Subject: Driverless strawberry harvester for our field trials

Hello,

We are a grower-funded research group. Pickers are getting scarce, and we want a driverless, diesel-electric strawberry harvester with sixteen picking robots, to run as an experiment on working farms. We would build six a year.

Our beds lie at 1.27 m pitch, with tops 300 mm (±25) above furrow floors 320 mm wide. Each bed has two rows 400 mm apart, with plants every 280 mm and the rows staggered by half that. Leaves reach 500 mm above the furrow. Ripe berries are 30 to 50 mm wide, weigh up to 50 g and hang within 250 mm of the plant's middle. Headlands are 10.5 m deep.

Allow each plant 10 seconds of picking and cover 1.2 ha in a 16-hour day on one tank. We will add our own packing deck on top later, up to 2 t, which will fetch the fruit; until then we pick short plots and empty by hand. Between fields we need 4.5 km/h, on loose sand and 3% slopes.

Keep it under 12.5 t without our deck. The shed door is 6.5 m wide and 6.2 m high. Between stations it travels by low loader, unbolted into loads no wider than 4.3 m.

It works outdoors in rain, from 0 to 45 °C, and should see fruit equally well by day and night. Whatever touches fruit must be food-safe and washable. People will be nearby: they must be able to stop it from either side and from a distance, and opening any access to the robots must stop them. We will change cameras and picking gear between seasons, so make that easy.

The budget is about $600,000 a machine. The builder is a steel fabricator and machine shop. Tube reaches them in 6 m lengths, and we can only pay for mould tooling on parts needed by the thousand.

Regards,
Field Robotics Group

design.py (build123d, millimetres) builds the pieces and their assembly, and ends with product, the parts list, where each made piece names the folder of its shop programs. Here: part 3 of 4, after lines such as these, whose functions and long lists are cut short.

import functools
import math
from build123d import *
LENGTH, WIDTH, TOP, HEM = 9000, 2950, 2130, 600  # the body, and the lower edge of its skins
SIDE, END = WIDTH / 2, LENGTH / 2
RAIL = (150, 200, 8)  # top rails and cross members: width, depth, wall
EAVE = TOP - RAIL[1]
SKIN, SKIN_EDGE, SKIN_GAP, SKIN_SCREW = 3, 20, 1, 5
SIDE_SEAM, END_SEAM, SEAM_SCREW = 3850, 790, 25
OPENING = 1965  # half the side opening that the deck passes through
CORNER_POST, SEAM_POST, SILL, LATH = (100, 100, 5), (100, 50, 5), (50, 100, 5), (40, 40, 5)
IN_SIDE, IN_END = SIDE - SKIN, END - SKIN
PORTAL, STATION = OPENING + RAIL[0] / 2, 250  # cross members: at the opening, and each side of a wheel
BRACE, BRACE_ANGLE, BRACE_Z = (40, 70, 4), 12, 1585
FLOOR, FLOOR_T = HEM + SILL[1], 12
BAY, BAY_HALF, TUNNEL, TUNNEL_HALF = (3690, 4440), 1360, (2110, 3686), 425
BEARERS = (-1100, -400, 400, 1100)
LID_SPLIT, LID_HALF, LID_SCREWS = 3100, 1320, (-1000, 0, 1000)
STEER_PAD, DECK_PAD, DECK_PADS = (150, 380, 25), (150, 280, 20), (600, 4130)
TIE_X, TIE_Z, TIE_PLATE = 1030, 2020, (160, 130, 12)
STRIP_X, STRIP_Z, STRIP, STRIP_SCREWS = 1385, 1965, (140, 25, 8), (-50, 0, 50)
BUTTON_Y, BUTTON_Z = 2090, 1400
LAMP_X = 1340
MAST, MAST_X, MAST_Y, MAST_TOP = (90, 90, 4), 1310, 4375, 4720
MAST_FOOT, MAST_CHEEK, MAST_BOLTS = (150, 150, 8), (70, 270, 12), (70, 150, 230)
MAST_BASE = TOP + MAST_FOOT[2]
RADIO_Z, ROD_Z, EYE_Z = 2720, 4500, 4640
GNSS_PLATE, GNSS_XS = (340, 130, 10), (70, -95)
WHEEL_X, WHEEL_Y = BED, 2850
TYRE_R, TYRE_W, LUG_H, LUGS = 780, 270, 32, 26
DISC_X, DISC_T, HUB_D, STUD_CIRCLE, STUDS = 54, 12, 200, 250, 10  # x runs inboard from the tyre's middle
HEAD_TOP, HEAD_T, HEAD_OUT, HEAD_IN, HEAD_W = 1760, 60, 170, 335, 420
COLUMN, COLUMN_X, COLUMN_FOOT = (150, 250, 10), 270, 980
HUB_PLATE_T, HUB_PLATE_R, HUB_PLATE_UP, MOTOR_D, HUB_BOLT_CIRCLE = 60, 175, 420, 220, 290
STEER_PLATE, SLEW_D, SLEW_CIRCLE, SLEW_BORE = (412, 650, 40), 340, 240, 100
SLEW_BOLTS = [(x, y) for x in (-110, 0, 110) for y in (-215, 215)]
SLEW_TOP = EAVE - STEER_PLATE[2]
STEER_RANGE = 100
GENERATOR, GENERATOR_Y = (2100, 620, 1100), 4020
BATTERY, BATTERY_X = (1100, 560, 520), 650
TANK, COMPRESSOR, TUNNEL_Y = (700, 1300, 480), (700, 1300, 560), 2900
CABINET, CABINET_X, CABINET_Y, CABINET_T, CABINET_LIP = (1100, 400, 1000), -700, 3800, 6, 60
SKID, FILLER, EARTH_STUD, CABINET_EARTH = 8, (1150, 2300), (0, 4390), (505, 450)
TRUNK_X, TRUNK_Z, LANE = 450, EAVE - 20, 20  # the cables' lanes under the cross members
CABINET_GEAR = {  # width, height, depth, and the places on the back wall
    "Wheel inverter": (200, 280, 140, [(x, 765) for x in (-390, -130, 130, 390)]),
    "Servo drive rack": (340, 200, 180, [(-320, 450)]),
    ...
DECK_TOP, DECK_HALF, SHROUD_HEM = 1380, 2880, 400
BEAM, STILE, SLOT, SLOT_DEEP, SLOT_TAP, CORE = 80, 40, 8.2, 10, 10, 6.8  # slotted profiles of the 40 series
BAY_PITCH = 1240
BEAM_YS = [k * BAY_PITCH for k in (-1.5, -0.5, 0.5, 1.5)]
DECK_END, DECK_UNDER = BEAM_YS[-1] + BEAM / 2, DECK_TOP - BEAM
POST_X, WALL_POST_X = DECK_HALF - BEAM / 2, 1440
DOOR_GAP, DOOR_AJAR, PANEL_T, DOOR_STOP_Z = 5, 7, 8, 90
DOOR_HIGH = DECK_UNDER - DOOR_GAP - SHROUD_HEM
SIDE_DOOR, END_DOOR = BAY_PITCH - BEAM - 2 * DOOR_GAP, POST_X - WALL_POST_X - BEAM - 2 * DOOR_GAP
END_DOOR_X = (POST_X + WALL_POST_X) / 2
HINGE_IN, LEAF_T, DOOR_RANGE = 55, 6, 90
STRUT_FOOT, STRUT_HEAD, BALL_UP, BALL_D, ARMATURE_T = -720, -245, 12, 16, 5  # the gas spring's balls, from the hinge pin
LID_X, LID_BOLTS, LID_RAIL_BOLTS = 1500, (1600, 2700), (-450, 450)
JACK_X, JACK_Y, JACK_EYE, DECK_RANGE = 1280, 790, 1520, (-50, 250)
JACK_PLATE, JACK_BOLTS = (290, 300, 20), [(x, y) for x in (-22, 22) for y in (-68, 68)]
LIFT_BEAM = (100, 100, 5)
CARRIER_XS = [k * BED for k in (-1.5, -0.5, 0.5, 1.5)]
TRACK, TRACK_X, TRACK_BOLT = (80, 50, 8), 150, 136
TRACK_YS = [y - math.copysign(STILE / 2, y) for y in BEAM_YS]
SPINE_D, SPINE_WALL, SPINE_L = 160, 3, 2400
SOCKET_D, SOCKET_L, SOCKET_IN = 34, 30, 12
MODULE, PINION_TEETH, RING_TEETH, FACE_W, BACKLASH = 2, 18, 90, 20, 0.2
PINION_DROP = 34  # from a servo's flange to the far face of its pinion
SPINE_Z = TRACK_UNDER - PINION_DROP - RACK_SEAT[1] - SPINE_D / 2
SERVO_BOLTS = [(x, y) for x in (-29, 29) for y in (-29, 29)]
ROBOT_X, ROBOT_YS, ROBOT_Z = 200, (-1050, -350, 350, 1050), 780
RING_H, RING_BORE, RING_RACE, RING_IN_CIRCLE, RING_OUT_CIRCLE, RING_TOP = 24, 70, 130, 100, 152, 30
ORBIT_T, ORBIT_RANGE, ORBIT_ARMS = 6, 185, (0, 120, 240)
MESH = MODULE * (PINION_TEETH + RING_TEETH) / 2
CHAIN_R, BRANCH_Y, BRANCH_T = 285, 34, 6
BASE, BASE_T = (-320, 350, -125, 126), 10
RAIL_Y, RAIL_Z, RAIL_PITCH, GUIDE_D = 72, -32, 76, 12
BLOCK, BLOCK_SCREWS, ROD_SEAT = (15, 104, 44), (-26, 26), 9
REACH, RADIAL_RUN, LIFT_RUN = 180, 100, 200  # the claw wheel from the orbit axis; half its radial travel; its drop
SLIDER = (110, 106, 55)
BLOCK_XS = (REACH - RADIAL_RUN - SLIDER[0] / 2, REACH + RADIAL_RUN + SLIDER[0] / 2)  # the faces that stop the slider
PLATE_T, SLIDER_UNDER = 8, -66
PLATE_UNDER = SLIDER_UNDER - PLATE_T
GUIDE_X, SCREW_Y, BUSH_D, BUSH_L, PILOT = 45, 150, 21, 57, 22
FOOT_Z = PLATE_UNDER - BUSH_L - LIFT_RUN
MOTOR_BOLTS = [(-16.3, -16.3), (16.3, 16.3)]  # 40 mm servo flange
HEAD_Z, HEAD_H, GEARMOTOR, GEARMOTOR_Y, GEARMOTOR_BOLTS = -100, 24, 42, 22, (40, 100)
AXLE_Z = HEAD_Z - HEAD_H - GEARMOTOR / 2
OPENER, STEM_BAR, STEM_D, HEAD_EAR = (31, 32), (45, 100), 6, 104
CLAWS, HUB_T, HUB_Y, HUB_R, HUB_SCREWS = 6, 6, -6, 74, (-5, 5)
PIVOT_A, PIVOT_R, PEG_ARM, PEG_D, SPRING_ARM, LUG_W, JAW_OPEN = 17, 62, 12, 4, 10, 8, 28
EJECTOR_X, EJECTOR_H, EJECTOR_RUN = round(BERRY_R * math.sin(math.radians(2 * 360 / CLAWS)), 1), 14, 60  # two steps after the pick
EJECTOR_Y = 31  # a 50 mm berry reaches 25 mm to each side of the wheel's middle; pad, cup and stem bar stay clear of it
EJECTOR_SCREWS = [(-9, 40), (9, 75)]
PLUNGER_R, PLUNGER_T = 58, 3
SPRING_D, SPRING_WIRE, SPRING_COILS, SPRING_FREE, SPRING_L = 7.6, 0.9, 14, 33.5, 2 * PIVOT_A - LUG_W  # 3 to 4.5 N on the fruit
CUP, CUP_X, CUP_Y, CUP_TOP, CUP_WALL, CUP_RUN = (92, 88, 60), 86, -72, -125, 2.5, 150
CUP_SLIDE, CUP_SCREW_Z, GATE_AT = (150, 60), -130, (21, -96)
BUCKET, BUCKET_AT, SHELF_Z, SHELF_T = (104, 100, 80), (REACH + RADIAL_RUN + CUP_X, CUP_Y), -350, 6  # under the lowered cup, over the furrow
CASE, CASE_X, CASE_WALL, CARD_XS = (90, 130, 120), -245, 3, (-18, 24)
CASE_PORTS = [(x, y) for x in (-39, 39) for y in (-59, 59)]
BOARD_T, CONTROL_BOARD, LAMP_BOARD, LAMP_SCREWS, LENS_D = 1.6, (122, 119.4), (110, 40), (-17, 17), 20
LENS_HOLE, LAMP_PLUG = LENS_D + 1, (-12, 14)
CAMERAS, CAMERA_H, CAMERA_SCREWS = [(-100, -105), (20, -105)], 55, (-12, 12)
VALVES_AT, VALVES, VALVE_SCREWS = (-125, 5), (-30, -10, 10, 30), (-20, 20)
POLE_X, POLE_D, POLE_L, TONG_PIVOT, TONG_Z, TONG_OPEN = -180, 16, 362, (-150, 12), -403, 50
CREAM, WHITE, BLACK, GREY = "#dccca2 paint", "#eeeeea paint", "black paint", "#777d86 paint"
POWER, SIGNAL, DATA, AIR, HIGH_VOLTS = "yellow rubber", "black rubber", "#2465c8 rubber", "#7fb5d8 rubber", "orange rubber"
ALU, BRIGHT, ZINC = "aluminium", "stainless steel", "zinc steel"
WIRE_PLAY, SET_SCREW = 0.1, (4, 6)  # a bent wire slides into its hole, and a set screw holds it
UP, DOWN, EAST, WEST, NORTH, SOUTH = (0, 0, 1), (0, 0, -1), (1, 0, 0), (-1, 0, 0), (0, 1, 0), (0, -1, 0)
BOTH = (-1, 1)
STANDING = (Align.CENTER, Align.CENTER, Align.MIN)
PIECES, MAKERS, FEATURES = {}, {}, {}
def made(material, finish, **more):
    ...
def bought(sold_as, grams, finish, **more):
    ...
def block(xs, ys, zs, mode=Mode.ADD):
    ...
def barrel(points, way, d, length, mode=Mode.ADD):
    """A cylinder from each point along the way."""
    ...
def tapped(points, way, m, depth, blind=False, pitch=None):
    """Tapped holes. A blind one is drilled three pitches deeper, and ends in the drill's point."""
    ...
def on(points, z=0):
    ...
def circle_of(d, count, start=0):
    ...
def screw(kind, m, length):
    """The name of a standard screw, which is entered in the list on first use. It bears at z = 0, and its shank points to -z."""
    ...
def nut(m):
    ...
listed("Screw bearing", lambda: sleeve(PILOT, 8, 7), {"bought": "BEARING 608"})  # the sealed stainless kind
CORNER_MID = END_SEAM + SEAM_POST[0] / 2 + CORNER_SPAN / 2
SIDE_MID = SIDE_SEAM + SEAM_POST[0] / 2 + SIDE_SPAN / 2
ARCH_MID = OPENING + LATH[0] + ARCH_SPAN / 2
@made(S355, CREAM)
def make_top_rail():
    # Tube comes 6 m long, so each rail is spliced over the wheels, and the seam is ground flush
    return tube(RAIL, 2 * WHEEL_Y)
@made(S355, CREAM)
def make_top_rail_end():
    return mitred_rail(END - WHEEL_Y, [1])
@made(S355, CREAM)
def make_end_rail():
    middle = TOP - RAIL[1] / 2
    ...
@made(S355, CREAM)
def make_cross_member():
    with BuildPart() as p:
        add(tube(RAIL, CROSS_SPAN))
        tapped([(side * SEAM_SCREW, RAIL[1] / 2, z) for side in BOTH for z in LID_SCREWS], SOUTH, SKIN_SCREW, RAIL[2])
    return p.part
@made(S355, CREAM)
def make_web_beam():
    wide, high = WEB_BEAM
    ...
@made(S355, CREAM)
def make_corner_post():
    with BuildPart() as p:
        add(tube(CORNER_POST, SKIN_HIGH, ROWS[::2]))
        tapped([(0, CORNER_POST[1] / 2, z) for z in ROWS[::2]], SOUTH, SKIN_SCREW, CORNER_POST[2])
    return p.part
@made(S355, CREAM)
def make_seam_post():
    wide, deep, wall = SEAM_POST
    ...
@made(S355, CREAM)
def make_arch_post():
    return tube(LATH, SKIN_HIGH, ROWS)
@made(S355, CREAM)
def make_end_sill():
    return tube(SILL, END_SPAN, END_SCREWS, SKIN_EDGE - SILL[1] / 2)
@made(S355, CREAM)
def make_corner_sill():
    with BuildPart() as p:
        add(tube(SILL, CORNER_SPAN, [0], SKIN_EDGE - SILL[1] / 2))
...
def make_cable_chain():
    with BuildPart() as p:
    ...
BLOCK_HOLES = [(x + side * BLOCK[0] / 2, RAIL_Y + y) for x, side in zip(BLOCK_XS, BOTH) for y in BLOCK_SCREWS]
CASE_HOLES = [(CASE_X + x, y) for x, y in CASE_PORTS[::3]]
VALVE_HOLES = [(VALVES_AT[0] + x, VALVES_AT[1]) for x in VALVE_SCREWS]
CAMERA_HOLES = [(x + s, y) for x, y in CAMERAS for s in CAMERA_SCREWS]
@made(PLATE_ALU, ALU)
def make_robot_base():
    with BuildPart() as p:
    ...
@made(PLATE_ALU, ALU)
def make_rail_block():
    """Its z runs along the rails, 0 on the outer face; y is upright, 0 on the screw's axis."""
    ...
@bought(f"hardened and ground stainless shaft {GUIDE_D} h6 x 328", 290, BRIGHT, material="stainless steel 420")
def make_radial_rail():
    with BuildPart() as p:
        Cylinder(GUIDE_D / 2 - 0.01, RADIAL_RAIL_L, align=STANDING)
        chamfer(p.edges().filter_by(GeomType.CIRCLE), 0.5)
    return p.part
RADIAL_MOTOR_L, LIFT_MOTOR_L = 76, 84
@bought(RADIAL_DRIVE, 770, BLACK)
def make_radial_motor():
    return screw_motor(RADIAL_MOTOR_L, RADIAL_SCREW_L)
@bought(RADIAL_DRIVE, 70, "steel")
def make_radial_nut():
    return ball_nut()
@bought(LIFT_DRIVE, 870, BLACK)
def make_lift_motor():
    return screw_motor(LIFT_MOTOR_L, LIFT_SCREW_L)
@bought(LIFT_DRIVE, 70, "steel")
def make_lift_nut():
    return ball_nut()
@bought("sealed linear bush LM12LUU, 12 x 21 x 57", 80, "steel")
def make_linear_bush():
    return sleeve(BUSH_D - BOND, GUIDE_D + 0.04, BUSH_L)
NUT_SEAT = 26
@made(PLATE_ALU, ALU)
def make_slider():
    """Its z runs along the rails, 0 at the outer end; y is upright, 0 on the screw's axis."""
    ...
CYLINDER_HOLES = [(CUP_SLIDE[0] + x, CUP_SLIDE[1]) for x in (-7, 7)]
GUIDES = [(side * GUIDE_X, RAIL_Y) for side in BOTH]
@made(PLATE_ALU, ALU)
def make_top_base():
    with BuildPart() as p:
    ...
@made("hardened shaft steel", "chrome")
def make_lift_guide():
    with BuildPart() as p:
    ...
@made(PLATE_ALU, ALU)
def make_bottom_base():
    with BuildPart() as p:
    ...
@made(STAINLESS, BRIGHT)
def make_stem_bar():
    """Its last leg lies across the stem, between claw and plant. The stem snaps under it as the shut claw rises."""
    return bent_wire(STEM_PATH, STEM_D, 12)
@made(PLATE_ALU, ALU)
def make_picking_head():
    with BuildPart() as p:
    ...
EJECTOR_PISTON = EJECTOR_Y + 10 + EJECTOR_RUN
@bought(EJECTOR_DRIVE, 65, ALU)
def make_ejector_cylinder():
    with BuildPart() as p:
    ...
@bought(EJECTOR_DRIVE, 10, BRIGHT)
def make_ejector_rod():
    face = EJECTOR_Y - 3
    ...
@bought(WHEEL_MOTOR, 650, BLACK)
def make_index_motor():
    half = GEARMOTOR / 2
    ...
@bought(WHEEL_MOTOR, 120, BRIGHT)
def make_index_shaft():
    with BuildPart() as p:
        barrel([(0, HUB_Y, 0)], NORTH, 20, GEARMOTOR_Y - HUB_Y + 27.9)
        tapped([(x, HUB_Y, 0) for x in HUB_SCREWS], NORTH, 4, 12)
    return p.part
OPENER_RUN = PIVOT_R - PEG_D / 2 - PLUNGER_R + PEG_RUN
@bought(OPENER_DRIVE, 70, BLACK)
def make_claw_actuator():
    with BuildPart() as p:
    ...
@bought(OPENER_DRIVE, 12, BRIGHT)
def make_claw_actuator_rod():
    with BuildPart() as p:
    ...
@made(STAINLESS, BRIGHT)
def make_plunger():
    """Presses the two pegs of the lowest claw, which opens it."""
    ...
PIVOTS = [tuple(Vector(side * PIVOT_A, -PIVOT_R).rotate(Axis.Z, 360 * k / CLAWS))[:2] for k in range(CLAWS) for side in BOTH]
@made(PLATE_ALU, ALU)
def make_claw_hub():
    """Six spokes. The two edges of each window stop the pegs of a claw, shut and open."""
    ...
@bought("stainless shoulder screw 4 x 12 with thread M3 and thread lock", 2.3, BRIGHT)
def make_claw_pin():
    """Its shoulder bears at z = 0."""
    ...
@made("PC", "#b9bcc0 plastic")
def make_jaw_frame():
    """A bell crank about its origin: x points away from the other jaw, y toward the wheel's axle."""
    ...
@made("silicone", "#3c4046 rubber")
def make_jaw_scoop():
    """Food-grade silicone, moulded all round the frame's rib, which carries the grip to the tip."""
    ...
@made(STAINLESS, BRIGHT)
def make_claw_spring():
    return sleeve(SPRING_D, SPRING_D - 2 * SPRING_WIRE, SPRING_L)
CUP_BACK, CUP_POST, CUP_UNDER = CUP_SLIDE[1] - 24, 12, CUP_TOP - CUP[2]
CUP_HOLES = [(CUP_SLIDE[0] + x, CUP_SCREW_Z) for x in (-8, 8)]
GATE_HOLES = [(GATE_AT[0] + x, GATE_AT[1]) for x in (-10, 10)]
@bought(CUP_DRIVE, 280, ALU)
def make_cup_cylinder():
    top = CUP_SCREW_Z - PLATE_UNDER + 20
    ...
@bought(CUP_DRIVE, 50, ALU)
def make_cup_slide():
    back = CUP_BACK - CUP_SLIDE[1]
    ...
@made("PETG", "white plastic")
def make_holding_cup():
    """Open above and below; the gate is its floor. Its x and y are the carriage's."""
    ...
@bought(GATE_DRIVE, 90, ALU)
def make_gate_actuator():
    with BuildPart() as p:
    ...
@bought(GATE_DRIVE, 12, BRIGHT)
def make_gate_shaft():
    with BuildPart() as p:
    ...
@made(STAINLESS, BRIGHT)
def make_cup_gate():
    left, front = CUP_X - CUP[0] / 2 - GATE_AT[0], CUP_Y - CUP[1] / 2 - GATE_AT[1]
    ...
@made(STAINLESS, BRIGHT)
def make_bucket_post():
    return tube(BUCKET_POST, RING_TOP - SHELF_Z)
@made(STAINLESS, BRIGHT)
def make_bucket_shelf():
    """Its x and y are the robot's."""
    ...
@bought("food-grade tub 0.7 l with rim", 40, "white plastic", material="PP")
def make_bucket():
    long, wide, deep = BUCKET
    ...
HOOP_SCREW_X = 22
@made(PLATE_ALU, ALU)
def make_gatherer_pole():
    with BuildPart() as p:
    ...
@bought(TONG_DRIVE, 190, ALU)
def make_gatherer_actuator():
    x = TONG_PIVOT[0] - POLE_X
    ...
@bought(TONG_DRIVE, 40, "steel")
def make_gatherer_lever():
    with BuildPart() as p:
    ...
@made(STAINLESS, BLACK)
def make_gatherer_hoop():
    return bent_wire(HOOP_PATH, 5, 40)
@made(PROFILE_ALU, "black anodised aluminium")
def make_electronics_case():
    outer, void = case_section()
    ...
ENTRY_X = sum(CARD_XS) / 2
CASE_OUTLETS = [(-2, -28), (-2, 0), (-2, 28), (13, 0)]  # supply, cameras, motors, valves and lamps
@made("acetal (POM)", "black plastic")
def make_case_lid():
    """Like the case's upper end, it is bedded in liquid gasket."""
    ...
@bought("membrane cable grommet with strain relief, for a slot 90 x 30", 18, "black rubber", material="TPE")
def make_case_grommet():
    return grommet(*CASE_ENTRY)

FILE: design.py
@made("FR4", "green")
def make_control_board():
    """CAN node of one robot: it switches the four air valves and the lamps."""
    with BuildPart() as p:
        Box(*CONTROL_BOARD, BOARD_T, align=STANDING)
    return p.part


@bought("vision computer card with four servo drivers and 24 V converter, 48 V 25 W", 380, "#20452c plastic")
def make_vision_computer():
    with BuildPart() as p:
        Box(*CONTROL_BOARD, BOARD_T, align=STANDING)
        block((-45, 45), (-45, 45), (BOARD_T, CASE[0] / 2 - CASE_WALL + CARD_XS[0] + BOARD_T / 2 - 0.3))  # a soft pad leads its heat to the fins
        block((-48, 48), (40, 54), (-22, 0))  # keyed sockets
    return p.part


@bought("sealed colour and infrared camera, 24 V 3 W", 110, BLACK)
def make_berry_camera():
    with BuildPart() as p:
        block((-22, 22), (-15, 15), (-CAMERA_H, 0))
        barrel([(0, 0, -CAMERA_H)], DOWN, LENS_D, 12)
        tapped([(x, 0, 0) for x in CAMERA_SCREWS], DOWN, 4, 12)
        tapped([(x, 0, -CAMERA_H) for x in LAMP_SCREWS], UP, 3, 9)
    return p.part


@made("FR4", "white")
def make_lamp_board():
    """Two lights of ten LEDs, one on each side of the lens."""
    with BuildPart() as p:
        with BuildSketch():
            Rectangle(*LAMP_BOARD)
            Circle(LENS_HOLE / 2, mode=Mode.SUBTRACT)
            with Locations(*[(x, 0) for x in LAMP_SCREWS]):
                Circle(1.6, mode=Mode.SUBTRACT)
        extrude(amount=BOARD_T)
    return p.part


@bought("manifold with four 5/2 air valves and flow controls, 24 V 1 W", 210, ALU)
def make_valve_block():
    with BuildPart() as p:
        block((-40, 40), (-20, 20), (-16, 0))
        for x in VALVES:
            block((x - 8, x + 8), (-20, 20), (-40, -16))
        tapped([(x, 0, 0) for x in VALVE_SCREWS], DOWN, 4, 12)
    return p.part


# ================================================================ layout: places, bodies, joins, joints and the order of assembly
PLACES, BODIES, LOCKS = {}, {"frame": []}, []
joins, joints, stops, couples, followers, springs, drives, tools, cables = ([] for _ in range(9))


def at(point=(0, 0, 0), z=UP, x=None):
    """The place of a piece: its origin, and the ways its z and x point."""
    return Plane(point, x_dir=x or (NORTH if abs(z[0]) > 0.9 else EAST), z_dir=z).location


def turned(angle):
    return Rot(0, 0, angle)


def shape(name):
    return MAKERS[name]()


class Bench:
    """Steps of assembly, written in the frame of the unit that is being built."""

    def __init__(self, frame=Location(), body="frame", steps=None):
        self.frame, self.body, self.steps = frame, body, [] if steps is None else steps

    def within(self, frame=Location(), body=None):
        return Bench(self.frame * frame, body or self.body, self.steps)

    def aside(self, body=None):
        return Bench(self.frame, body or self.body)

    def point(self, p):
        return [round(v, 3) for v in (self.frame * Pos(p)).position]

    def way(self, w):
        return [round(v, 5) for v in (self.frame * Pos(w)).position - self.frame.position]

    def place(self, piece, places, body=None):
        known = PLACES.setdefault(piece, [])
        names = [f"{piece}-{len(known) + k + 1}" for k in range(len(places))]
        known += [self.frame * p for p in places]
        BODIES.setdefault(body or self.body, []).extend(names)
        return names

    def step(self, names, way=UP, travel=100, **more):
        self.steps.append({"put": list(names), "from": self.way(way), "travel": travel, **more})
        return names

    def put(self, piece, places, way=UP, travel=100, body=None, **more):
        """Copies that come in from one way, in one step."""
        return self.step(self.place(piece, places, body), way, travel, **more)

    def unit(self, parts, way=UP, travel=100):
        """The parts of one bought unit, each with its place and body."""
        return self.step([self.place(piece, [where], body)[0] for piece, where, body in parts], way, travel)

    def fasten(self, piece, points, way, travel=60, body=None):
        """Screws or nuts that bear at these points and come from this way."""
        return self.put(piece, [at(p, way) for p in points], way, travel, body)

    def bring(self, name, bench, way, travel):
        self.steps.append({"group": name, "steps": bench.steps})
        self.step(["@" + name], way, travel)

    def joint(self, name, kind, parent, point, axis, span=None, **more):
        """A joint, and with it the body of the same name."""
        joints.append({"name": name, "type": kind, "on": parent, "moves": name, "at": self.point(point), "axis": self.way(axis), **({"range": list(span)} if span else {}), **more})
        return name

    def lead(self, d, finish, *runs):
        """A cable or hose. Each run is a body and the corners of the cable's way on it; between two runs it hangs free."""
        through = []
        for body, *corners in runs:
            spots = [Vector(c) for c in corners]
            legs = [b - a for a, b in zip(spots, spots[1:])]
            marks = [(spots[0], legs[0])]
            for spot, before, after in zip(spots[1:], legs, legs[1:]):
                cut = min(5 * d * math.tan(math.radians(before.get_angle(after)) / 2), 0.49 * before.length, 0.49 * after.length)
                marks += [(spot - before.normalized() * cut, before), (spot + after.normalized() * cut, after)]
            through += [[body, self.point(p), self.way(w.normalized())] for p, w in marks + [(spots[-1], legs[-1])]]
        cables.append({"d": d, "finish": finish, "through": through})


def join(kind, ones, others):
    """Pairs the two lists; a single copy pairs with each of the other list."""
    count = max(len(ones), len(others))
    joins.extend([a, b, kind] for a, b in zip(ones * (count // len(ones)), others * (count // len(others))))


def ends(joint, span, *pairs):
    stops.extend({"joint": joint, "at": value, "between": list(pair)} for value, pair in zip(span, pairs))


def drive(joint, by, rated, peak, speed, **more):
    drives.append({"joint": joint, "by": list(by), "rated": rated, "peak": peak, "speed": speed, **more})


def lying(point, along):
    """The place of a tube that lies with its y up."""
    return at(point, along, tuple(Vector(UP).cross(Vector(along))))


def facing(point, way):
    """The place of something on a wall: its z points out, its y up."""
    return lying(point, way)


@functools.cache
def extent(copy):
    piece, _, number = copy.rpartition("-")
    box = shape(piece).bounding_box(optimal=False)
    corners = [(PLACES[piece][int(number) - 1] * Pos(x, y, z)).position for x in (box.min.X, box.max.X) for y in (box.min.Y, box.max.Y) for z in (box.min.Z, box.max.Z)]
    return [(min(v), max(v)) for v in zip(*map(tuple, corners))]


def weld(copies, *pieces):
    """Fillet welds (MAG) from each copy to those copies of the pieces that it meets."""
    for copy in copies:
        for other in (f"{piece}-{k + 1}" for piece in pieces for k in range(len(PLACES[piece]))):
            shared = sorted(min(a[1], b[1]) - max(a[0], b[0]) for a, b in zip(extent(copy), extent(other)))
            if shared[0] > -0.5 and shared[1] > 5:
                joins.append([copy, other, "weld"])
    return copies


def ends_of(b):
    """The far and the near end of the vehicle; in each, +y points outward."""
    return [b, b.within(turned(180))]

def welded_frame(b):
    middle, sill, lath, post = TOP - RAIL[1] / 2, HEM + SILL[1] / 2, EAVE - LATH[1] / 2, (HEM + EAVE) / 2
    b.put("Top rail", [lying((side * (SIDE - RAIL[0] / 2), 0, middle), (0, -side, 0)) for side in BOTH])
    for e in ends_of(b):
        weld(e.put("Top rail end", [at((side * (SIDE - RAIL[0] / 2), (WHEEL_Y + END) / 2, middle), NORTH, (side, 0, 0)) for side in BOTH], NORTH), "Top rail")
        weld(e.put("End rail", [lying((0, END - RAIL[0] / 2, middle), EAST)], NORTH, 300), "Top rail end")
        weld(e.put("Cross member", [lying((0, y, middle), EAST) for y in (PORTAL, WHEEL_Y - STATION, WHEEL_Y + STATION)], UP, 300), "Top rail", "Top rail end")
        weld(e.put("Web beam", [lying((0, JACK_Y - JACK_PLATE[1] / 2 - 40, middle), EAST)], UP, 300), "Top rail")
        weld(e.put("Jack plate", [Pos(side * JACK_X, JACK_Y, EAVE - JACK_PLATE[2]) for side in BOTH], DOWN), "Top rail", "Web beam")
        weld(e.put("Steering plate", [Pos(side * WHEEL_X, WHEEL_Y, SLEW_TOP) * turned(90 + 90 * side) for side in BOTH], DOWN), "Top rail", "Top rail end", "Cross member")
        weld(e.put("Corner post", [Pos(side * (IN_SIDE - CORNER_POST[0] / 2), IN_END - CORNER_POST[0] / 2, post) * turned(45 - 45 * side) for side in BOTH], DOWN), "Top rail end", "End rail")
        weld(e.put("Seam post", [Pos(side * END_SEAM, IN_END - SEAM_POST[1] / 2, post) * turned(90) for side in BOTH], DOWN), "End rail")
        weld(e.put("Seam post", [Pos(side * (IN_SIDE - SEAM_POST[1] / 2), SIDE_SEAM, post) * turned(90 - 90 * side) for side in BOTH], DOWN), "Top rail end")
        weld(e.put("Arch post", [Pos(side * (IN_SIDE - LATH[0] / 2), OPENING + LATH[0] / 2, post) * turned(90 - 90 * side) for side in BOTH], DOWN), "Top rail")
        for kind, size, z in (("lath", LATH, lath), ("sill", SILL, sill)):
            weld(e.put(f"End {kind}", [lying((0, IN_END - size[0] / 2, z), EAST)], NORTH), "Seam post")
            weld(e.put(f"Corner {kind}", [lying((side * CORNER_MID, IN_END - size[0] / 2, z), EAST) for side in BOTH], NORTH), "Seam post", "Corner post")
            weld(e.put(f"Side {kind}", [lying((side * (IN_SIDE - size[0] / 2), SIDE_MID, z), (0, -side, 0)) for side in BOTH], DOWN, z - HEM + 100), "Seam post", "Corner post")
        weld(e.put("Arch lath", [lying((side * (IN_SIDE - LATH[0] / 2), ARCH_MID, lath), (0, -side, 0)) for side in BOTH], DOWN, 1400), "Seam post", "Arch post")
        weld(e.put("Bay sill", [lying((0, SIDE_SEAM, sill), EAST)], DOWN, 200), "Seam post")
        weld(e.put("Floor bearer", [lying((x, sum(BEARER_YS) / 2, sill), NORTH) for x in BEARERS], DOWN, 200), "Bay sill", "End sill", "Corner sill")
        weld(e.put("Bay floor", [Pos(0, sum(BAY) / 2, FLOOR)], SOUTH, 2800), "Bay sill", "Floor bearer")
        weld(e.put("Hanger", [Pos(side * BEARERS[2], TUNNEL_YS[0] + 35, (FLOOR + EAVE) / 2) for side in BOTH], DOWN), "Cross member")
        weld(e.put("Tunnel sill", [lying((side * BEARERS[2], sum(TUNNEL_YS) / 2, sill), NORTH) for side in BOTH], DOWN, 200), "Bay sill", "Hanger")
        slope = math.radians(BRACE_ANGLE)
        weld(e.put("Portal brace", [at((0, OPENING + BRACE[0] / 2, BRACE_Z), (math.cos(slope), 0, -math.sin(slope)), NORTH)], SOUTH), "Arch post")
        weld(e.put("Tunnel floor", [Pos(0, sum(TUNNEL) / 2, FLOOR)], UP, 20), "Tunnel sill")
        weld(e.put("Steering pad", [Pos(side * (SIDE - RAIL[0] / 2), WHEEL_Y, TOP) for side in BOTH]), "Top rail", "Top rail end")
        weld(e.put("Deck pad", [Pos(side * (SIDE - RAIL[0] / 2), y, TOP) for side in BOTH for y in DECK_PADS]), "Top rail", "Top rail end")
        weld(e.put("Mast foot", [Pos(side * MAST_X, MAST_Y, TOP) for side in BOTH]), "End rail", "Top rail end")
        weld(e.put("Mast cheek", [facing((a * MAST_X, MAST_Y + c * MAST[0] / 2, MAST_BASE + MAST_CHEEK[1] / 2), (0, c, 0)) for a in BOTH for c in BOTH]), "Mast foot")
        weld(e.put("Tie plate", [facing((side * TIE_X, END, TIE_Z), NORTH) for side in BOTH], NORTH), "End rail")
        for side in BOTH:
            where = facing((side * TIE_X, END + TIE_PLATE[2], TIE_Z + 15), NORTH)
            weld(e.unit([("Tie keeper", where, "frame"), ("Tie ring", where, "frame")], NORTH)[:1], "Tie plate")


def wheel_corner(b, tag):
    """Slewing drive, leg, wheel drive and wheel. Both steer about the tyre's middle."""
    leg = b.joint(f"{tag} steering", "hinge", "frame", (0, 0, HEAD_TOP + 40), UP, (-STEER_RANGE, STEER_RANGE))
    wheel = b.joint(f"{tag} wheel", "hinge", leg, (0, 0, TYRE_R), (-b.way(EAST)[0], 0, 0))
    slew = b.unit([("Steering drive", Pos(0, 0, HEAD_TOP), "frame"), ("Steering ring", Pos(0, 0, HEAD_TOP), leg)], DOWN, 300)
    b.fasten(screw("Cap screw", 16, 50), on(SLEW_BOLTS, SLEW_TOP - 24), DOWN, 200)
    w = b.aside(leg)
    head, yoke = w.put("Leg head", [Pos(0, 0, HEAD_TOP - HEAD_T)]), w.put("Leg yoke", [Pos(0, 0, HEAD_TOP - 2 * HEAD_T)], DOWN)
    column = w.put("Leg column", [Pos(COLUMN_X, 0, (HEAD_TOP - 2 * HEAD_T + COLUMN_FOOT) / 2)], DOWN)
    join("weld", yoke + column + w.put("Hub plate", [facing((HUB_PLATE_X, 0, TYRE_R), EAST)], WEST), head + yoke + column)
    b.bring(leg, w, DOWN, 300)
    b.fasten(screw("Cap screw", 16, 80), on(circle_of(SLEW_CIRCLE, 8, 22.5), HEAD_TOP - HEAD_T), DOWN, 200, leg)
    axle = b.within(facing((0, 0, TYRE_R), EAST), wheel)
    hub = axle.unit([("Wheel motor", Location(), leg), ("Wheel hub", Location(), wheel)], DOWN, 700)
    axle.fasten(screw("Cap screw", 16, 80), on(HUB_BOLTS, HUB_PLATE_X + HUB_PLATE_T), UP, 400, leg)
    _, tyre = axle.unit([("Wheel rim", Location(), wheel), ("Tyre", Location(), wheel)], DOWN, 500)
    axle.fasten(nut(16), on(circle_of(STUD_CIRCLE, STUDS), DISC_X), DOWN, 250)
    drive(leg, slew, 5000, 9000, 10, brake=True)
    drive(wheel, hub, 5000, 10000, 110, brake=True)
    return [wheel, tyre]


def power_plant(far, near):
    top, bolt = FLOOR + FLOOR_T, screw("Hexagon bolt", 12, 20)
    for e, piece in ((far, "Fuel tank"), (near, "Air compressor")):
        e.put(piece, [Pos(0, TUNNEL_Y, top)], SOUTH, 1700)
        e.fasten(bolt, on(TUNNEL_BOLTS, top + SKID), UP)
    for e, piece, x, bolts in ((far, "Generator", 0, GENERATOR_BOLTS), (near, "Battery", BATTERY_X, BATTERY_BOLTS)):
        e.put(piece, [Pos(x, GENERATOR_Y, top)], UP, 1500)
        e.fasten(bolt, on(bolts, top + SKID), UP)
        e.fasten(bolt, on([EARTH_STUD], top), UP)  # clamps the earth lug on a masked patch
    c = near.within(Pos(CABINET_X, CABINET_Y, top)).aside()
    back = c.put("Cabinet back", [lying((0, 0, 0), EAST)])
    join("snap", c.put("Cabinet grommet", [Pos(0, CABINET_RISER, CABINET[2])], UP, 20), back)
    for piece, (*_, places) in CABINET_GEAR.items():
        c.put(piece, [facing((x, CABINET_T, z), NORTH) for x, z in places], NORTH, 450)
        c.fasten(screw("Cap screw", 6, 10), [(x, CABINET_T + 4, z) for x, z in gear_screws(piece)], NORTH)
    c.fasten(screw("Cap screw", 6, 10), [(CABINET_EARTH[0], CABINET_T, CABINET_EARTH[1])], NORTH)
    near.bring("cabinet", c, UP, 1500)
    near.fasten(bolt, on(CABINET_BOLTS, top + CABINET_T), UP)
    near.put("Cabinet cover", [Pos(CABINET_X, CABINET_Y, top)], UP, 1500)
    near.fasten(screw("Button screw", 6, 10), [(CABINET_X + x, CABINET_Y + CABINET[1] + SKIN, top + z) for x, z in CABINET_LIP_SCREWS], NORTH)


def skins(e, filler):
    middle, fastener = (HEM + EAVE) / 2, screw("Button screw", SKIN_SCREW, 8)
    e.put("End skin", [facing((0, IN_END, middle), NORTH)], NORTH)
    points = [(x, END, middle + z) for x, z in END_SKIN_HOLES]
    for side in BOTH:
        out = (side, 0, 0)
        e.put("Corner skin", [at((side * SIDE, END, middle), (0, 0, side), (-side, 0, 0))], out, 800)
        e.put("Arch skin", [at((side * SIDE - (side > 0) * SKIN, WHEEL_Y, TYRE_R), EAST, NORTH)], out, 400)
        e.fasten(fastener, [(side * SIDE, END - y, middle + z) for y, z in CORNER_SIDE_HOLES] + [(side * SIDE, y, z) for y, z in ARCH_HOLES], out)
        points += [(side * (SIDE - x), END, middle + z) for x, z in CORNER_END_HOLES]
        where = facing((side * SIDE, BUTTON_Y, BUTTON_Z), out)
        e.unit([("Stop button collar", where, "frame"), ("Stop button", where, "frame")], out)
        e.fasten(nut(20), [(side * IN_SIDE, BUTTON_Y, BUTTON_Z)], (-side, 0, 0))
    e.fasten(fastener, points, NORTH)
    lid = e.put("Bay lid", [Pos(0, LID_SPLIT, TOP)])
    join("snap", e.put("Lid grommet", [at((side * LID_CABLE[0], LID_CABLE[1], TOP + SKIN), DOWN) for side in BOTH], UP, 20), lid)
    t = e.aside() if filler else e
    t.put("Tunnel lid", [Pos(0, TUNNEL_LID_Y, TOP)])
    if filler:
        t.put("Fuel filler", [Pos(*FILLER, TOP)], DOWN)
        t.fasten(fastener, on(FILLER_SCREWS, TOP + SKIN), UP)
        e.bring("tank lid", t, UP, 100)
    e.fasten(fastener, on(BAY_LID_HOLES + TUNNEL_LID_HOLES, TOP + SKIN), UP)
    e.put("Sensor strip", [facing((side * STRIP_X, END, STRIP_Z), NORTH) for side in BOTH], NORTH)
    e.fasten(screw("Button screw", 8, 16), [(side * STRIP_X + s, END + STRIP[2], STRIP_Z) for side in BOTH for s in STRIP_SCREWS[::2]], NORTH)
    e.put("Dome camera", [facing((0, END, TOP - RAIL[1] / 2 + 30), NORTH)], NORTH)
    e.put("Marker lamp", [Pos(-LAMP_X, IN_END - SILL[0] / 2, HEM)], DOWN)


def mast(e, tag, post_ties, bar_ties):
    """A welded goalpost between the cheeks. The ties hold the leads on the posts and under the bar."""
    m, bar_z = e.aside(), MAST_TOP - MAST[1] / 2
    bar = m.put("Mast bar", [lying((0, MAST_Y, bar_z), EAST)])
    posts = m.put("Mast post", [Pos(side * MAST_X, MAST_Y, MAST_BASE) for side in BOTH], NORTH)
    join("weld", posts + m.put("Antenna plate", [Pos(0, MAST_Y, MAST_TOP)]), bar)
    join("weld", m.put("Mast cap", [Pos(side * MAST_X, MAST_Y, MAST_TOP) for side in BOTH]), posts)
    e.bring(f"{tag} mast", m, UP, 400)
    grip = MAST[0] / 2 + MAST_CHEEK[2]
    e.fasten(screw("Hexagon bolt", 12, 130), [(side * MAST_X, MAST_Y + grip, MAST_BASE + z) for side in BOTH for z in MAST_BOLTS], NORTH, 160)
    e.fasten(nut(12), [(side * MAST_X, MAST_Y - grip, MAST_BASE + z) for side in BOTH for z in MAST_BOLTS], SOUTH)
    for piece, x in zip(("Satellite antenna", "Inertial sensor"), GNSS_XS):
        e.put(piece, [Pos(x, MAST_Y, MAST_TOP + GNSS_PLATE[2])])
    for post, side, heights in zip(posts, BOTH, post_ties):
        join("tie", e.put("Cable tie", [Pos(side * MAST_X, MAST_Y, z) * turned(180 * (side < 0 and z < RADIO_Z)) for z in heights], in_place="tied"), [post])
    join("tie", e.put("Cable tie", [at((x, MAST_Y, bar_z), EAST, DOWN) for x in bar_ties], in_place="tied"), bar)


def mast_fittings(far, near):
    front, back, cap = MAST_Y + MAST[0] / 2, MAST_Y - MAST[0] / 2, MAST_TOP + 6
    near.put("Mast camera", [facing((side * MAST_X, front, EYE_Z), NORTH) for side in BOTH], NORTH)
    far.put("Mast camera", [facing((MAST_X, front, EYE_Z), NORTH)], NORTH)
    near.put("Round radio", [facing((-MAST_X, front, RADIO_Z), NORTH)], NORTH)
    near.put("Rod antenna", [facing((-MAST_X - MAST[0] / 2, MAST_Y, ROD_Z), WEST)], WEST)
    far.put("Long antenna", [facing((-MAST_X, back, ROD_Z), SOUTH)], SOUTH)
    near.put("Whip antenna", [Pos(-WHIP_X, MAST_Y, MAST_TOP), Pos(MAST_X, MAST_Y, cap)])
    far.put("Stop radio antenna", [Pos(MAST_X, MAST_Y, cap)])
    far.put("Corner lidar", [facing((side * STRIP_X, END + STRIP[2], STRIP_Z), NORTH) for side in BOTH], NORTH)
    near.put("Earthing chain", [Pos(0, SIDE_SEAM, HEM) * turned(-90)], DOWN, 15)


def door(b, name, kind, wide, ajar, side):
    """A top-hung door. The bench lies on the hinges' pins, with x outward; lock and gas spring are on the post at this side."""
    span = (-ajar, DOOR_RANGE - ajar)
    body = b.joint(name, "hinge", b.body, (0, 0, 0), SOUTH, span)
    d = b.within(Rot(0, -ajar, 0), body)
    x, top, rail = -LEAF_T - STILE / 2, -DOOR_GAP / 2, f"{kind} door rail"
    corners = [(x, end * (wide - STILE) / 2) for end in BOTH]
    slot, post, stile, way = -LEAF_T - BEAM + STILE / 2, side * (wide / 2 + DOOR_GAP), (-LEAF_T - STILE, side * (wide - STILE) / 2), (0, -side, 0)
    lock = b.put("Door lock", [at((slot, post, LOCK_Z), way)], way)
    b.fasten("Ball stud", [(slot, post, STRUT_FOOT)], way)
    LOCKS.append([b.point((slot - out, post - side * 20, LOCK_Z)) for out in (20, 70)])
    f, bolt = d.aside(), screw("Button screw", 8, 60)
    f.put(rail, [lying((x, 0, top - DOOR_HIGH + STILE / 2), SOUTH)])
    f.put("Door stile", [Pos(x, y, top - DOOR_HIGH / 2) for x, y in corners])
    f.fasten(bolt, on(corners, top - DOOR_HIGH), DOWN, 80)
    f.put(f"{kind} door panel", [facing((x - PANEL_T / 2, 0, top - DOOR_HIGH / 2), EAST)], UP, DOOR_HIGH)
    upper = f.put(rail, [lying((x, 0, top - STILE / 2), SOUTH)])
    f.fasten(bolt, on(corners, top), UP, 80)
    armature = f.fasten("Lock armature", [(*stile, LOCK_Z)], WEST)
    f.fasten("Ball stud", [(*stile, STRUT_HEAD)], WEST)
    b.bring(name, f, EAST, 200)
    for y in hinge_places(wide):
        hinge = b.unit([("Hinge leaf", Pos(0, y, 0), b.body), ("Hinge flap", Rot(0, -ajar, 0) * Pos(0, y, 0), body)], EAST)
    b.fasten(screw("Button screw", 6, 20), [(0, y, HINGE_UP) for y in hinge_places(wide)], EAST)
    d.fasten(screw("Button screw", 6, 25), [(0, y, -HINGE_DOWN) for y in hinge_places(wide)], EAST)
    foot, head = strut_balls(ajar, wide, side)
    along = (head - foot).normalized()
    foot, head = foot + along * BALL_D / 2, head - along * BALL_D / 2
    strut, = b.put("Ajar gas spring" if ajar else "Gas spring", [Plane(foot, z_dir=along).location], WEST, 60)
    springs.append({"copy": strut, "from": [b.body, b.point(foot)], "to": [body, b.point(head)]})
    ends(body, span, armature + lock, upper + hinge[:1])
    joints[-1]["holds_by"] = hinge  # with the gas spring, which carries the door's weight


def deck_frame(b):
    middle = DECK_TOP - BEAM / 2
    for e in ends_of(b):
        e.put("Cross beam", [lying((0, BEAM_YS[2], middle), EAST)])
        e.put("End beam", [lying((0, BEAM_YS[-1], middle), EAST)])
    for side in BOTH:
        w = b.aside()
        beam = w.put("Lift beam", [lying((side * JACK_X, 0, DECK_TOP + LIFT_BEAM[1] / 2), NORTH)])
        join("weld", w.put("Jack lug", [facing((side * JACK_X + a * (EYE_W / 2 + 0.2), c * JACK_Y, DECK_TOP + LIFT_BEAM[1]), (a, 0, 0)) for a in BOTH for c in BOTH]), beam)
        b.bring(f"lift beam {side + 1}", w, UP, 100)
    b.fasten(screw("Cap screw", 12, 25), [(x, y, DECK_TOP + LIFT_BEAM[2]) for x in LIFT_BOLTS for y in BEAM_YS], UP, 140)
    b.put("Carrier track", [at((x + side * TRACK_X, 0, DECK_UNDER - TRACK[0] / 2), (0, -side, 0), UP) for x in CARRIER_XS for side in BOTH], DOWN)
    b.fasten(screw("Cap screw", 8, 90), [(x, y, DECK_TOP) for x in TRACK_XS for y in TRACK_YS], UP, 110)


def shroud_posts(e):
    posts = [(side * POST_X, y, 90 - 90 * side) for side in BOTH for y in BEAM_YS[2:]] + [(side * WALL_POST_X, BEAM_YS[-1], 90) for side in BOTH]
    e.put("Shroud post", [Pos(x, y, (DECK_UNDER + SHROUD_HEM) / 2) * turned(angle) for x, y, angle in posts], DOWN)
    e.fasten(screw("Cap screw", 8, 100), [(x + u, y + v, DECK_TOP) for x, y, _ in posts for u, v in POST_BOLTS], UP, 120)


def shroud(b):
    pin_z, small = DECK_UNDER - DOOR_GAP / 2, screw("Button screw", 6, 20)
    bays = [k * BAY_PITCH for k in (-1, 0, 1)]
    for e in ends_of(b):
        shroud_posts(e)
    b.put("Bay camera", [facing((POST_X - BEAM / 2, BEAM_YS[1], BAY_CAMERA_Z), WEST)], WEST, 40)
    for s, tag, ajar in ((b, "right", 0), (b.within(turned(180)), "left", DOOR_AJAR)):
        s.put("Side beam", [lying((POST_X, y, DECK_TOP - BEAM / 2), SOUTH) for y in bays], EAST)
        s.put("Shroud lid", [Pos(LID_X, y, DECK_TOP) for y in bays])
        s.fasten(small, [(x, y + v, DECK_TOP + SKIN) for y in bays for x, v in SHROUD_LID_HOLES + [(POST_X, r) for r in LID_RAIL_BOLTS]], UP)
        for k, (y, side) in enumerate(zip(bays, (1, -1, -1))):
            door(s.within(Pos(DECK_HALF + LEAF_T, y, pin_z)), f"{tag} door {k + 1}", "Side", SIDE_DOOR, ajar, side)
    for e, tag in zip(ends_of(b), ("far", "near")):
        e.put("Shroud wall", [facing((0, DECK_END, (WALL_TOP + SHROUD_HEM) / 2), NORTH)], NORTH)
        e.fasten(small, [(x, DECK_END + SKIN, z) for x, z in WALL_HOLES], NORTH)
        for k, side in enumerate(BOTH):
            door(e.within(Pos(side * END_DOOR_X, DECK_END + LEAF_T, pin_z) * turned(90)), f"{tag} door {k + 1}", "End", END_DOOR, 0, side)


def claw_wheel(head, tag, wheel, plunger):
    """The hub with its six claws, built aside. The plunger opens whichever is lowest."""
    # All twelve jaws turn on their pins against a spring, but only the lowest pair is listed with joints and spring
    b = Bench(head.frame * at((0, 0, AXLE_Z), SOUTH), wheel)
    hub = b.put("Claw hub", [Pos(0, 0, -HUB_Y)])
    for k in range(CLAWS):
        claw, seats = b.within(turned(360 * k / CLAWS)).aside(), []
        for side in BOTH:
            pivot, name = (side * PIVOT_A, -PIVOT_R, 0), f"{tag} jaw {k + 1}{'ab'[side > 0]}"
            jaw = wheel if k else claw.joint(name, "hinge", wheel, pivot, (0, 0, side), (0, JAW_OPEN))
            mould, where = claw.aside(jaw), at(pivot, (0, 0, side), (side, 0, 0))
            frame = mould.put("Jaw frame", [where])
            join("overmould", mould.put("Jaw scoop", [where], SOUTH), frame)
            claw.bring(name, mould, EAST, 60)
            seats.append([jaw, claw.point((side * SPRING_L / 2, SPRING_ARM - PIVOT_R, 0))])
            if side < 0:
                spring = claw.put("Claw spring", [at((-SPRING_L / 2, SPRING_ARM - PIVOT_R, 0), EAST)], EAST, 60, jaw)
            if k == 0:
                ends(jaw, (0, JAW_OPEN), frame + hub, frame + hub)
                followers.append({"joint": jaw, "between": frame + plunger, "toward": -1})
        if k == 0:
            springs.append({"copy": spring[0], "from": seats[0], "to": seats[1]})
        b.bring(f"{tag} claw {k + 1}", claw, DOWN, 60)
    b.fasten("Claw pin", on(PIVOTS, -HUB_Y), DOWN, 40)
    return b, hub


def picking_head(carriage, tag, lift):
    """What the lift carries: index motor, claw actuator and ejector cylinder."""
    b = carriage.aside(lift)
    under = HEAD_Z - HEAD_H
    head = b.put("Picking head", [Pos(0, 0, under)])
    bushes = b.put("Linear bush", [Pos(x, y, PLATE_UNDER - BUSH_L) for x, y in GUIDES])
    join("glue", bushes, head)
    ejector = b.joint(f"{tag} ejector", "slide", lift, (EJECTOR_X, EJECTOR_Y, HEAD_Z + EJECTOR_H / 2), SOUTH, (0, EJECTOR_RUN))
    pusher = b.unit([("Ejector cylinder", Pos(EJECTOR_X, 0, HEAD_Z), lift), ("Ejector rod", Pos(EJECTOR_X, 0, HEAD_Z), ejector)])
    b.fasten(screw("Cap screw", 4, 30), [(EJECTOR_X + x, y, under) for x, y in EJECTOR_SCREWS], DOWN)
    wheel = b.joint(f"{tag} claw wheel", "hinge", lift, (0, 0, AXLE_Z), SOUTH)
    claw = b.joint(f"{tag} claw", "slide", lift, (*OPENER, under - 50), DOWN, (0, round(OPENER_RUN, 2)))
    opener = b.unit([("Claw actuator", Pos(*OPENER, under), lift), ("Claw actuator rod", Pos(*OPENER, under), claw)], DOWN)
    plunger = b.put("Plunger", [Pos(0, 0, AXLE_Z - PLUNGER_R)], DOWN, body=claw)
    b.fasten(screw("Cap screw", 3, 8), [(*OPENER, AXLE_Z - PLUNGER_R)], DOWN, body=claw)
    motor = b.unit([("Index motor", Pos(0, 0, AXLE_Z), lift), ("Index shaft", Pos(0, 0, AXLE_Z), wheel)], NORTH, 200)
    b.fasten(screw("Cap screw", 5, 30), [(0, y, HEAD_Z) for y in GEARMOTOR_BOLTS], UP)
    ends(claw, (0, round(OPENER_RUN, 2)), opener, opener)
    ends(ejector, (0, EJECTOR_RUN), pusher, pusher)
    drive(ejector, pusher, 22, 30, 200)
    drive(wheel, motor, 3, 8, 300)
    drive(claw, opener, 60, 100, 80)
    return b, bushes, wheel, plunger


def holding_cup(b, tag, radial):
    cup = b.joint(f"{tag} cup", "slide", radial, (*CUP_SLIDE, CUP_SCREW_Z), DOWN, (0, CUP_RUN))
    gate = b.joint(f"{tag} gate", "hinge", cup, (*GATE_AT, CUP_UNDER + 10), DOWN, (0, 90))
    slide = b.unit([("Cup cylinder", Pos(*CUP_SLIDE, PLATE_UNDER), radial), ("Cup slide", Pos(*CUP_SLIDE, CUP_SCREW_Z), cup)], DOWN)
    b.fasten(screw("Cap screw", 4, 16), on(CYLINDER_HOLES, SLIDER_UNDER), UP)
    c = b.aside(cup)
    c.put("Holding cup", [Pos(0, 0, CUP_UNDER)])
    vane = c.unit([("Gate actuator", Pos(*GATE_AT, CUP_UNDER + 6), cup), ("Gate shaft", Pos(*GATE_AT, CUP_UNDER + 6), gate)])
    c.fasten(screw("Sunk screw", 3, 12), on(GATE_HOLES, CUP_UNDER), DOWN)
    c.put("Cup gate", [Pos(*GATE_AT, CUP_UNDER - 2.5)], DOWN, body=gate)
    c.fasten(screw("Cap screw", 4, 8), [(*GATE_AT, CUP_UNDER - 2.5)], DOWN, body=gate)
    b.bring(cup, c, SOUTH, 200)
    b.fasten(screw("Cap screw", 4, 20), [(x, CUP_BACK - CUP_POST, z) for x, z in CUP_HOLES], SOUTH, body=cup)
    ends(cup, (0, CUP_RUN), slide, slide)
    drive(cup, slide, 35, 47, 300)
    drive(gate, vane, 0.3, 0.35, 300)


def lift_carriage(base, tag, radial):
    """What the radial slide carries: upright guides, lift drive, head and cup."""
    b = Bench(base.frame * Pos(REACH, 0, 0), radial)
    slider = b.put("Slider", [at((SLIDER[0] / 2, RAIL_Y, RAIL_Z), WEST, SOUTH)])
    join("glue", b.put("Linear bush", [at((-BUSH_L / 2, RAIL_Y + side * RAIL_PITCH / 2, RAIL_Z), EAST) for side in BOTH], EAST), slider)
    ball_nut = b.put("Radial nut", [at((NUT_SEAT - SLIDER[0] / 2, RAIL_Y, RAIL_Z), EAST)], WEST)
    top = b.put("Top base", [Pos(0, 0, PLATE_UNDER)], DOWN)
    b.put("Lift guide", [Pos(x, y, FOOT_Z) for x, y in GUIDES], DOWN)
    lift = b.joint(f"{tag} lift", "slide", radial, (0, RAIL_Y, HEAD_Z), UP, (-LIFT_RUN, 0))
    motor = b.put("Lift motor", [at((0, SCREW_Y, SLIDER_UNDER), DOWN)], UP, 300)
    b.fasten(screw("Sunk screw", 4, 16), [(x, SCREW_Y - y, PLATE_UNDER) for x, y in MOTOR_BOLTS], DOWN)
    h, bushes, wheel, plunger = picking_head(b, tag, lift)
    lift_nut = h.put("Lift nut", [at((0, SCREW_Y, HEAD_Z), DOWN)])
    b.bring(lift, h, DOWN, 300)
    f = b.aside()
    foot = f.put("Bottom base", [Pos(0, 0, FOOT_Z - PLATE_T)])
    bearing = f.put("Screw bearing", [Pos(0, SCREW_Y, FOOT_Z - PLATE_T + 0.5)])
    join("glue", bearing, foot)
    f.put("Stem bar", [Pos(*STEM_BAR, FOOT_Z)], DOWN)
    f.fasten(screw("Set screw", *SET_SCREW), [(STEM_BAR[0] + STEM_D / 2 + SET_SCREW[1], STEM_BAR[1], FOOT_Z - PLATE_T / 2)], EAST, 20)
    b.bring(f"{tag} foot", f, DOWN, 100)
    b.fasten(screw("Cap screw", 6, 20), on(GUIDES, FOOT_Z - PLATE_T), DOWN)
    w, hub = claw_wheel(b, tag, wheel, plunger)
    b.bring(wheel, w, SOUTH, 100)
    b.fasten(screw("Cap screw", 4, 16), [(x, HUB_Y - HUB_T, AXLE_Z) for x in HUB_SCREWS], SOUTH, body=wheel)
    holding_cup(b, tag, radial)
    ends(lift, (-LIFT_RUN, 0), bushes[:1] + foot, bushes[:1] + top)
    drive(lift, motor + lift_nut, 300, 900, 800, brake=True)
    tools.append({"on": hub[0], "at": b.point((0, HUB_Y, AXLE_Z - HUB_R)), "payload_kg": 0.3})
    return b, slider, ball_nut


def leaf_gatherer(b, tag, orbit):
    b.put("Gatherer pole", [Pos(POLE_X, 0, -BASE_T - POLE_L)], DOWN)
    b.fasten(screw("Sunk screw", 6, 20), [(POLE_X, 0, 0)], UP)
    pivots = [(TONG_PIVOT[0], side * TONG_PIVOT[1], TONG_Z) for side in BOTH]
    places = [Pos(p) * turned(side * TONG_OPEN) for p, side in zip(pivots, BOTH)]
    arms = [b.joint(f"{tag} gatherer{end}", "hinge", orbit, p, (0, 0, -side), (0, TONG_OPEN)) for p, side, end in zip(pivots, BOTH, ("", " twin"))]
    case, *levers = b.unit([("Gatherer actuator", Pos(POLE_X, 0, -BASE_T - POLE_L), orbit), *(("Gatherer lever", p, arm) for p, arm in zip(places, arms))], DOWN)
    for place, arm, side in zip(places, arms, BOTH):
        lever = b.within(place, arm)
        lever.put("Gatherer hoop", [Rot(90 - 90 * side, 0, 0)], EAST, 40)
        lever.fasten(screw("Set screw", *SET_SCREW), [(HOOP_SCREW_X, 0, -2.5 - SET_SCREW[1])], DOWN, 20)
    couples.append({"follows": arms[1], "drive": arms[0], "ratio": 1, "between": levers[::-1], "unit": True})
    drive(arms[0], [case, levers[0]], 1.4, 1.4, 90)


def robot_electrics(b):
    under = -BASE_T - CASE[2]
    b.put("Electronics case", [Pos(CASE_X, 0, under)], DOWN)
    b.fasten(screw("Sunk screw", 4, 20), on(CASE_HOLES), UP)
    for piece, x, way in zip(("Vision computer", "Control board"), CARD_XS, (NORTH, SOUTH)):
        b.put(piece, [at((CASE_X + x + BOARD_T / 2, 0, under + CONTROL_BOARD[1] / 2), WEST, way)], DOWN, 150)
    lid = b.put("Case lid", [Pos(CASE_X, 0, under - 3)], DOWN)
    join("snap", b.put("Case grommet", [Pos(CASE_X + ENTRY_X, 0, under - 3) * turned(90)], DOWN, 20), lid)
    b.fasten(screw("Cap screw", 4, 12), [(CASE_X + x, y, under - 3) for x, y in CASE_PORTS[1:3]], DOWN)
    b.put("Valve block", [Pos(*VALVES_AT, -BASE_T)], DOWN)
    b.fasten(screw("Sunk screw", 4, 20), on(VALVE_HOLES), UP)
    b.put("Berry camera", [Pos(x, y, -BASE_T) for x, y in CAMERAS], DOWN)
    b.fasten(screw("Sunk screw", 4, 20), on(CAMERA_HOLES), UP)
    b.put("Lamp board", [at((x, y, -BASE_T - CAMERA_H), DOWN) for x, y in CAMERAS], DOWN)
    b.fasten(screw("Cap screw", 3, 8), [(x + s, y, -BASE_T - CAMERA_H - BOARD_T) for x, y in CAMERAS for s in LAMP_SCREWS], DOWN)


def robot_leads(b, tag, carrier):
    """Power, Ethernet and air come from the spine's socket and, but for the orbit servo's power, run down the ring's bore; the leads from the case to motors, cameras, valves and lamps leave by its grommet."""
    orbit, radial, lift, cup = (f"{tag} {joint}" for joint in ("orbit", "radial", "lift", "cup"))
    x, z, socket = SPINE_D / 2 - ROBOT_X + SOCKET_L, SPINE_Z - ROBOT_Z, -BASE_T - CASE[2] + 6
    valve_x, valve_y = VALVES_AT

    def outlet(k, u, v, drop):
        spot = CASE_X + CASE_OUTLETS[k][0] + u, CASE_OUTLETS[k][1] + v
        return (*spot, socket), (*spot, drop)

    b.lead(8, POWER, (carrier, (x, -5, z + 5), (0, -5, z + 5), (112, 14 - MESH, z - 30), (112, 14 - MESH, RING_TOP + ORBIT_T + 136)))
    for d, finish, (u, v), side, drop in ((7, POWER, (5, 5), -3.5, -190), (6, DATA, (-4, -5), 4, -176)):
        end = outlet(0, 0, side, drop)
        b.lead(d, finish, (carrier, (x, u, z + v), (v - 8, u, z + v), (v - 8, u, z - 70)), (orbit, (v - 8, u, 10), (v - 8, u, -32), (-70, end[0][1], -32), (-310 - drop, end[0][1], -32), (-310 - drop, end[0][1], drop), *end[::-1]))
    b.lead(6, AIR, (carrier, (x, 4, z - 5), (-22, 4, z - 5), (-22, 4, z - 70)), (orbit, (-16, 10, 20), (-16, 10, -20), (valve_x + 40, 10, -20)))
    b.lead(5, SIGNAL, (orbit, *outlet(2, 4, -2, -165), (-115, RAIL_Y, -165), (-115, RAIL_Y, RAIL_Z), (BLOCK_XS[0] - BLOCK[0] - RADIAL_MOTOR_L, RAIL_Y, RAIL_Z)))
    b.lead(5, SIGNAL, (orbit, *outlet(2, 0, 4, -160), (CASE_X, 150, -160), (-160, 190, -160), (-120, 190, -200)), (radial, (REACH - 70, 190, -90), (REACH - 70, SCREW_Y, -30), (REACH - 20, SCREW_Y, -30)))
    b.lead(5, SIGNAL, (orbit, *outlet(2, -4, -2, -175), (CASE_X, 170, -175), (-160, 215, -175), (-120, 215, -215)), (lift, (REACH - 14, 215, -230), (REACH - 14, 205, AXLE_Z), (REACH - 14, 130, AXLE_Z)))
    b.lead(3, SIGNAL, (lift, (REACH + GEARMOTOR / 2, 56, AXLE_Z), (REACH + OPENER[0], 56, AXLE_Z), (REACH + OPENER[0], OPENER[1] + 9, AXLE_Z)))
    b.lead(3, SIGNAL, (orbit, (CASE_X + CARD_XS[0] + 22, -45, socket + 7), (CASE_X + CARD_XS[1] - BOARD_T, -45, socket + 7)))
    for side, (u, v) in zip(BOTH, CAMERAS):
        edge, drop, lamp = BASE[2] - 16 - 4 * side, -200 - 4 * side, -BASE_T - CAMERA_H - BOARD_T
        b.lead(4, DATA, (orbit, *outlet(1, 3 * side, 0, drop), (CASE_X, edge, drop), (-170, edge, -35), (u, edge, -35), (u, v - 15, -35)))
        b.lead(3, SIGNAL, (orbit, *outlet(3, 0, 4 * side, drop + 45), (CASE_X + 13, edge, drop + 45), (-170, edge, lamp - 2), (u + LAMP_PLUG[0], edge, lamp - 2), (u + LAMP_PLUG[0], v - LAMP_PLUG[1], lamp - 2)))
    b.lead(4, SIGNAL, (orbit, *outlet(3, 0, 12, -150), (-194, 18, -150), (-194, 18, -35), (valve_x - 38, 18, -35)))
    reeds = outlet(3, 0, 22, -156)
    b.lead(4, SIGNAL, (orbit, (CASE_X + CARD_XS[1] - BOARD_T, 46, socket + 7), (reeds[0][0], 46, socket + 7), (*reeds[0][:2], socket + 7), reeds[1], (-194, 23, -156), (-194, 23, -42), (valve_x - 38, 23, -42)))
    ports = [[(valve_x + v, valve_y, level) for level in (-50, -110 + 8 * k)] for k, v in enumerate(VALVES)]
    loops = [[*port, (port[0][0], 200 + 8 * k, port[1][2]), (port[0][0] + 30, 230 + 8 * k, -170)] for k, port in enumerate(ports)]
    b.lead(4, AIR, (orbit, *ports[0], (POLE_X + 5, -14, -230), (POLE_X + 5, -14, -BASE_T - POLE_L)))
    far = REACH + CUP_SLIDE[0]
    b.lead(4, AIR, (orbit, *loops[1]), (radial, (REACH + 20, 240, -150), (far, 200, -100), (far, CUP_SLIDE[1] + 12, -100)))
    b.lead(4, AIR, (orbit, *loops[2]), (cup, (far - 40, 250, -230), (far + 20, 150, CUP_UNDER + 20), (far + 20, CUP_Y - 54, CUP_UNDER + 20), (REACH + GATE_AT[0], CUP_Y - 64, CUP_UNDER + 20), (REACH + GATE_AT[0], GATE_AT[1] - 14, CUP_UNDER + 20)))
    b.lead(4, AIR, (orbit, *loops[3]), (lift, (REACH, 260, -200), (REACH + EJECTOR_X, 200, HEAD_Z + EJECTOR_H / 2), (REACH + EJECTOR_X, EJECTOR_PISTON + 16, HEAD_Z + EJECTOR_H / 2)))

def picking_robot(station, tag, carrier, shelf):
    """One robot, built on a bench and then hung under its orbit plate."""
    orbit = station.joint(f"{tag} orbit", "hinge", carrier, (0, 0, RING_H / 2), UP, (-ORBIT_RANGE, ORBIT_RANGE))
    radial = station.joint(f"{tag} radial", "slide", orbit, (REACH, RAIL_Y, RAIL_Z), EAST, (-RADIAL_RUN, RADIAL_RUN))
    b = station.aside(orbit)
    b.put("Robot base", [Pos(0, 0, -BASE_T)])
    inner, outer = (at((x + side * BLOCK[0], RAIL_Y, RAIL_Z), (-side, 0, 0), (0, -side, 0)) for x, side in zip(BLOCK_XS, BOTH))
    blocks = b.put("Rail block", [inner], DOWN)
    b.fasten(screw("Sunk screw", 6, 20), on(BLOCK_HOLES[:2]), UP)
    ring = b.unit([("Orbit gear ring", Location(), orbit), ("Orbit inner ring", Location(), carrier)])
    b.fasten(screw("Sunk screw", 6, 20), on(circle_of(RING_OUT_CIRCLE, 4, 45), -BASE_T), DOWN, 25)
    motor = b.put("Radial motor", [inner], WEST, 400)
    b.fasten(screw("Sunk screw", 4, 25), [(BLOCK_XS[0], RAIL_Y + y, RAIL_Z + z) for y, z in MOTOR_BOLTS], EAST)
    b.put("Radial rail", [at((BLOCK_XS[0] - ROD_SEAT + 0.05, RAIL_Y + side * RAIL_PITCH / 2, RAIL_Z), EAST) for side in BOTH], EAST)
    c, slider, ball_nut = lift_carriage(b, tag, radial)
    b.bring(radial, c, EAST, 450)
    blocks += b.put("Rail block", [outer], EAST)
    b.fasten(screw("Sunk screw", 6, 20), on(BLOCK_HOLES[2:]), UP)
    join("glue", b.put("Screw bearing", [at((BLOCK_XS[1] + 4, RAIL_Y, RAIL_Z), EAST)], EAST), blocks[1:])
    robot_electrics(b)
    leaf_gatherer(b, tag, orbit)
    station.bring(tag, b, DOWN, 100)
    station.fasten(screw("Cap screw", 6, 16), on(circle_of(RING_IN_CIRCLE, 4), RING_TOP + ORBIT_T), UP, 30)
    pinion = station.joint(f"{tag} orbit pinion", "hinge", carrier, (0, -MESH, RING_TOP), UP)
    servo, gear = servo_with_pinion(station.within(Pos(0, -MESH, RING_TOP + ORBIT_T)), "Orbit servo", pinion)
    station.put("Cable chain", [Pos(0, 0, RING_TOP + ORBIT_T)], UP, 100, in_place="threaded")
    station.fasten(screw("Cap screw", 5, 8), on(circle_of(2 * CHAIN_R, 3)[::2], RING_TOP + ORBIT_T + 3), UP)
    join("rests", station.put("Bucket", [Pos(*BUCKET_AT, SHELF_Z)], UP, BUCKET[2] + 10), shelf)
    ends(radial, (-RADIAL_RUN, RADIAL_RUN), slider + blocks[:1], slider + blocks[1:])
    couples.append({"follows": pinion, "drive": orbit, "ratio": -RING_TEETH / PINION_TEETH, "between": gear + ring[:1]})
    drive(orbit, servo, 50, 150, 180)
    drive(radial, motor + ball_nut, 150, 450, 500)
    robot_leads(station, tag, carrier)


def servo_with_pinion(b, piece, rotor):
    """A geared servo whose flange lies at the bench's origin; the pinion goes in through the pilot hole."""
    s = b.aside()
    servo = s.unit([(piece, Location(), b.body), (piece + " shaft", Location(), rotor)])
    gear = s.put("Pinion", [Pos(0, 0, -PINION_DROP) * turned(90)], DOWN, body=rotor)
    join("glue", gear, servo[1:])  # the key drives; retaining compound keeps the pinion on
    b.bring(rotor, s, UP, 60)
    b.fasten(screw("Cap screw", 5, 14), on(SERVO_BOLTS, 8), UP, 30)
    return servo, gear


def from_cabinet(piece, number, offset, lane):
    """The first corners of a lead: off the face of its unit, up through the cabinet's slot, and into its lane under the cross members."""
    *_, deep, places = CABINET_GEAR[piece]
    x, z = -(CABINET_X + places[number][0] + offset), FLOOR + FLOOR_T + places[number][1]
    face, riser = -(CABINET_Y + CABINET_T + deep), -(CABINET_Y + CABINET_RISER + (765 - places[number][1]) / 12 - 20)
    return [(x, face, z), (x, riser, z), (x, riser, TRUNK_Z), (TRUNK_X + LANE * lane, -3650, TRUNK_Z)]
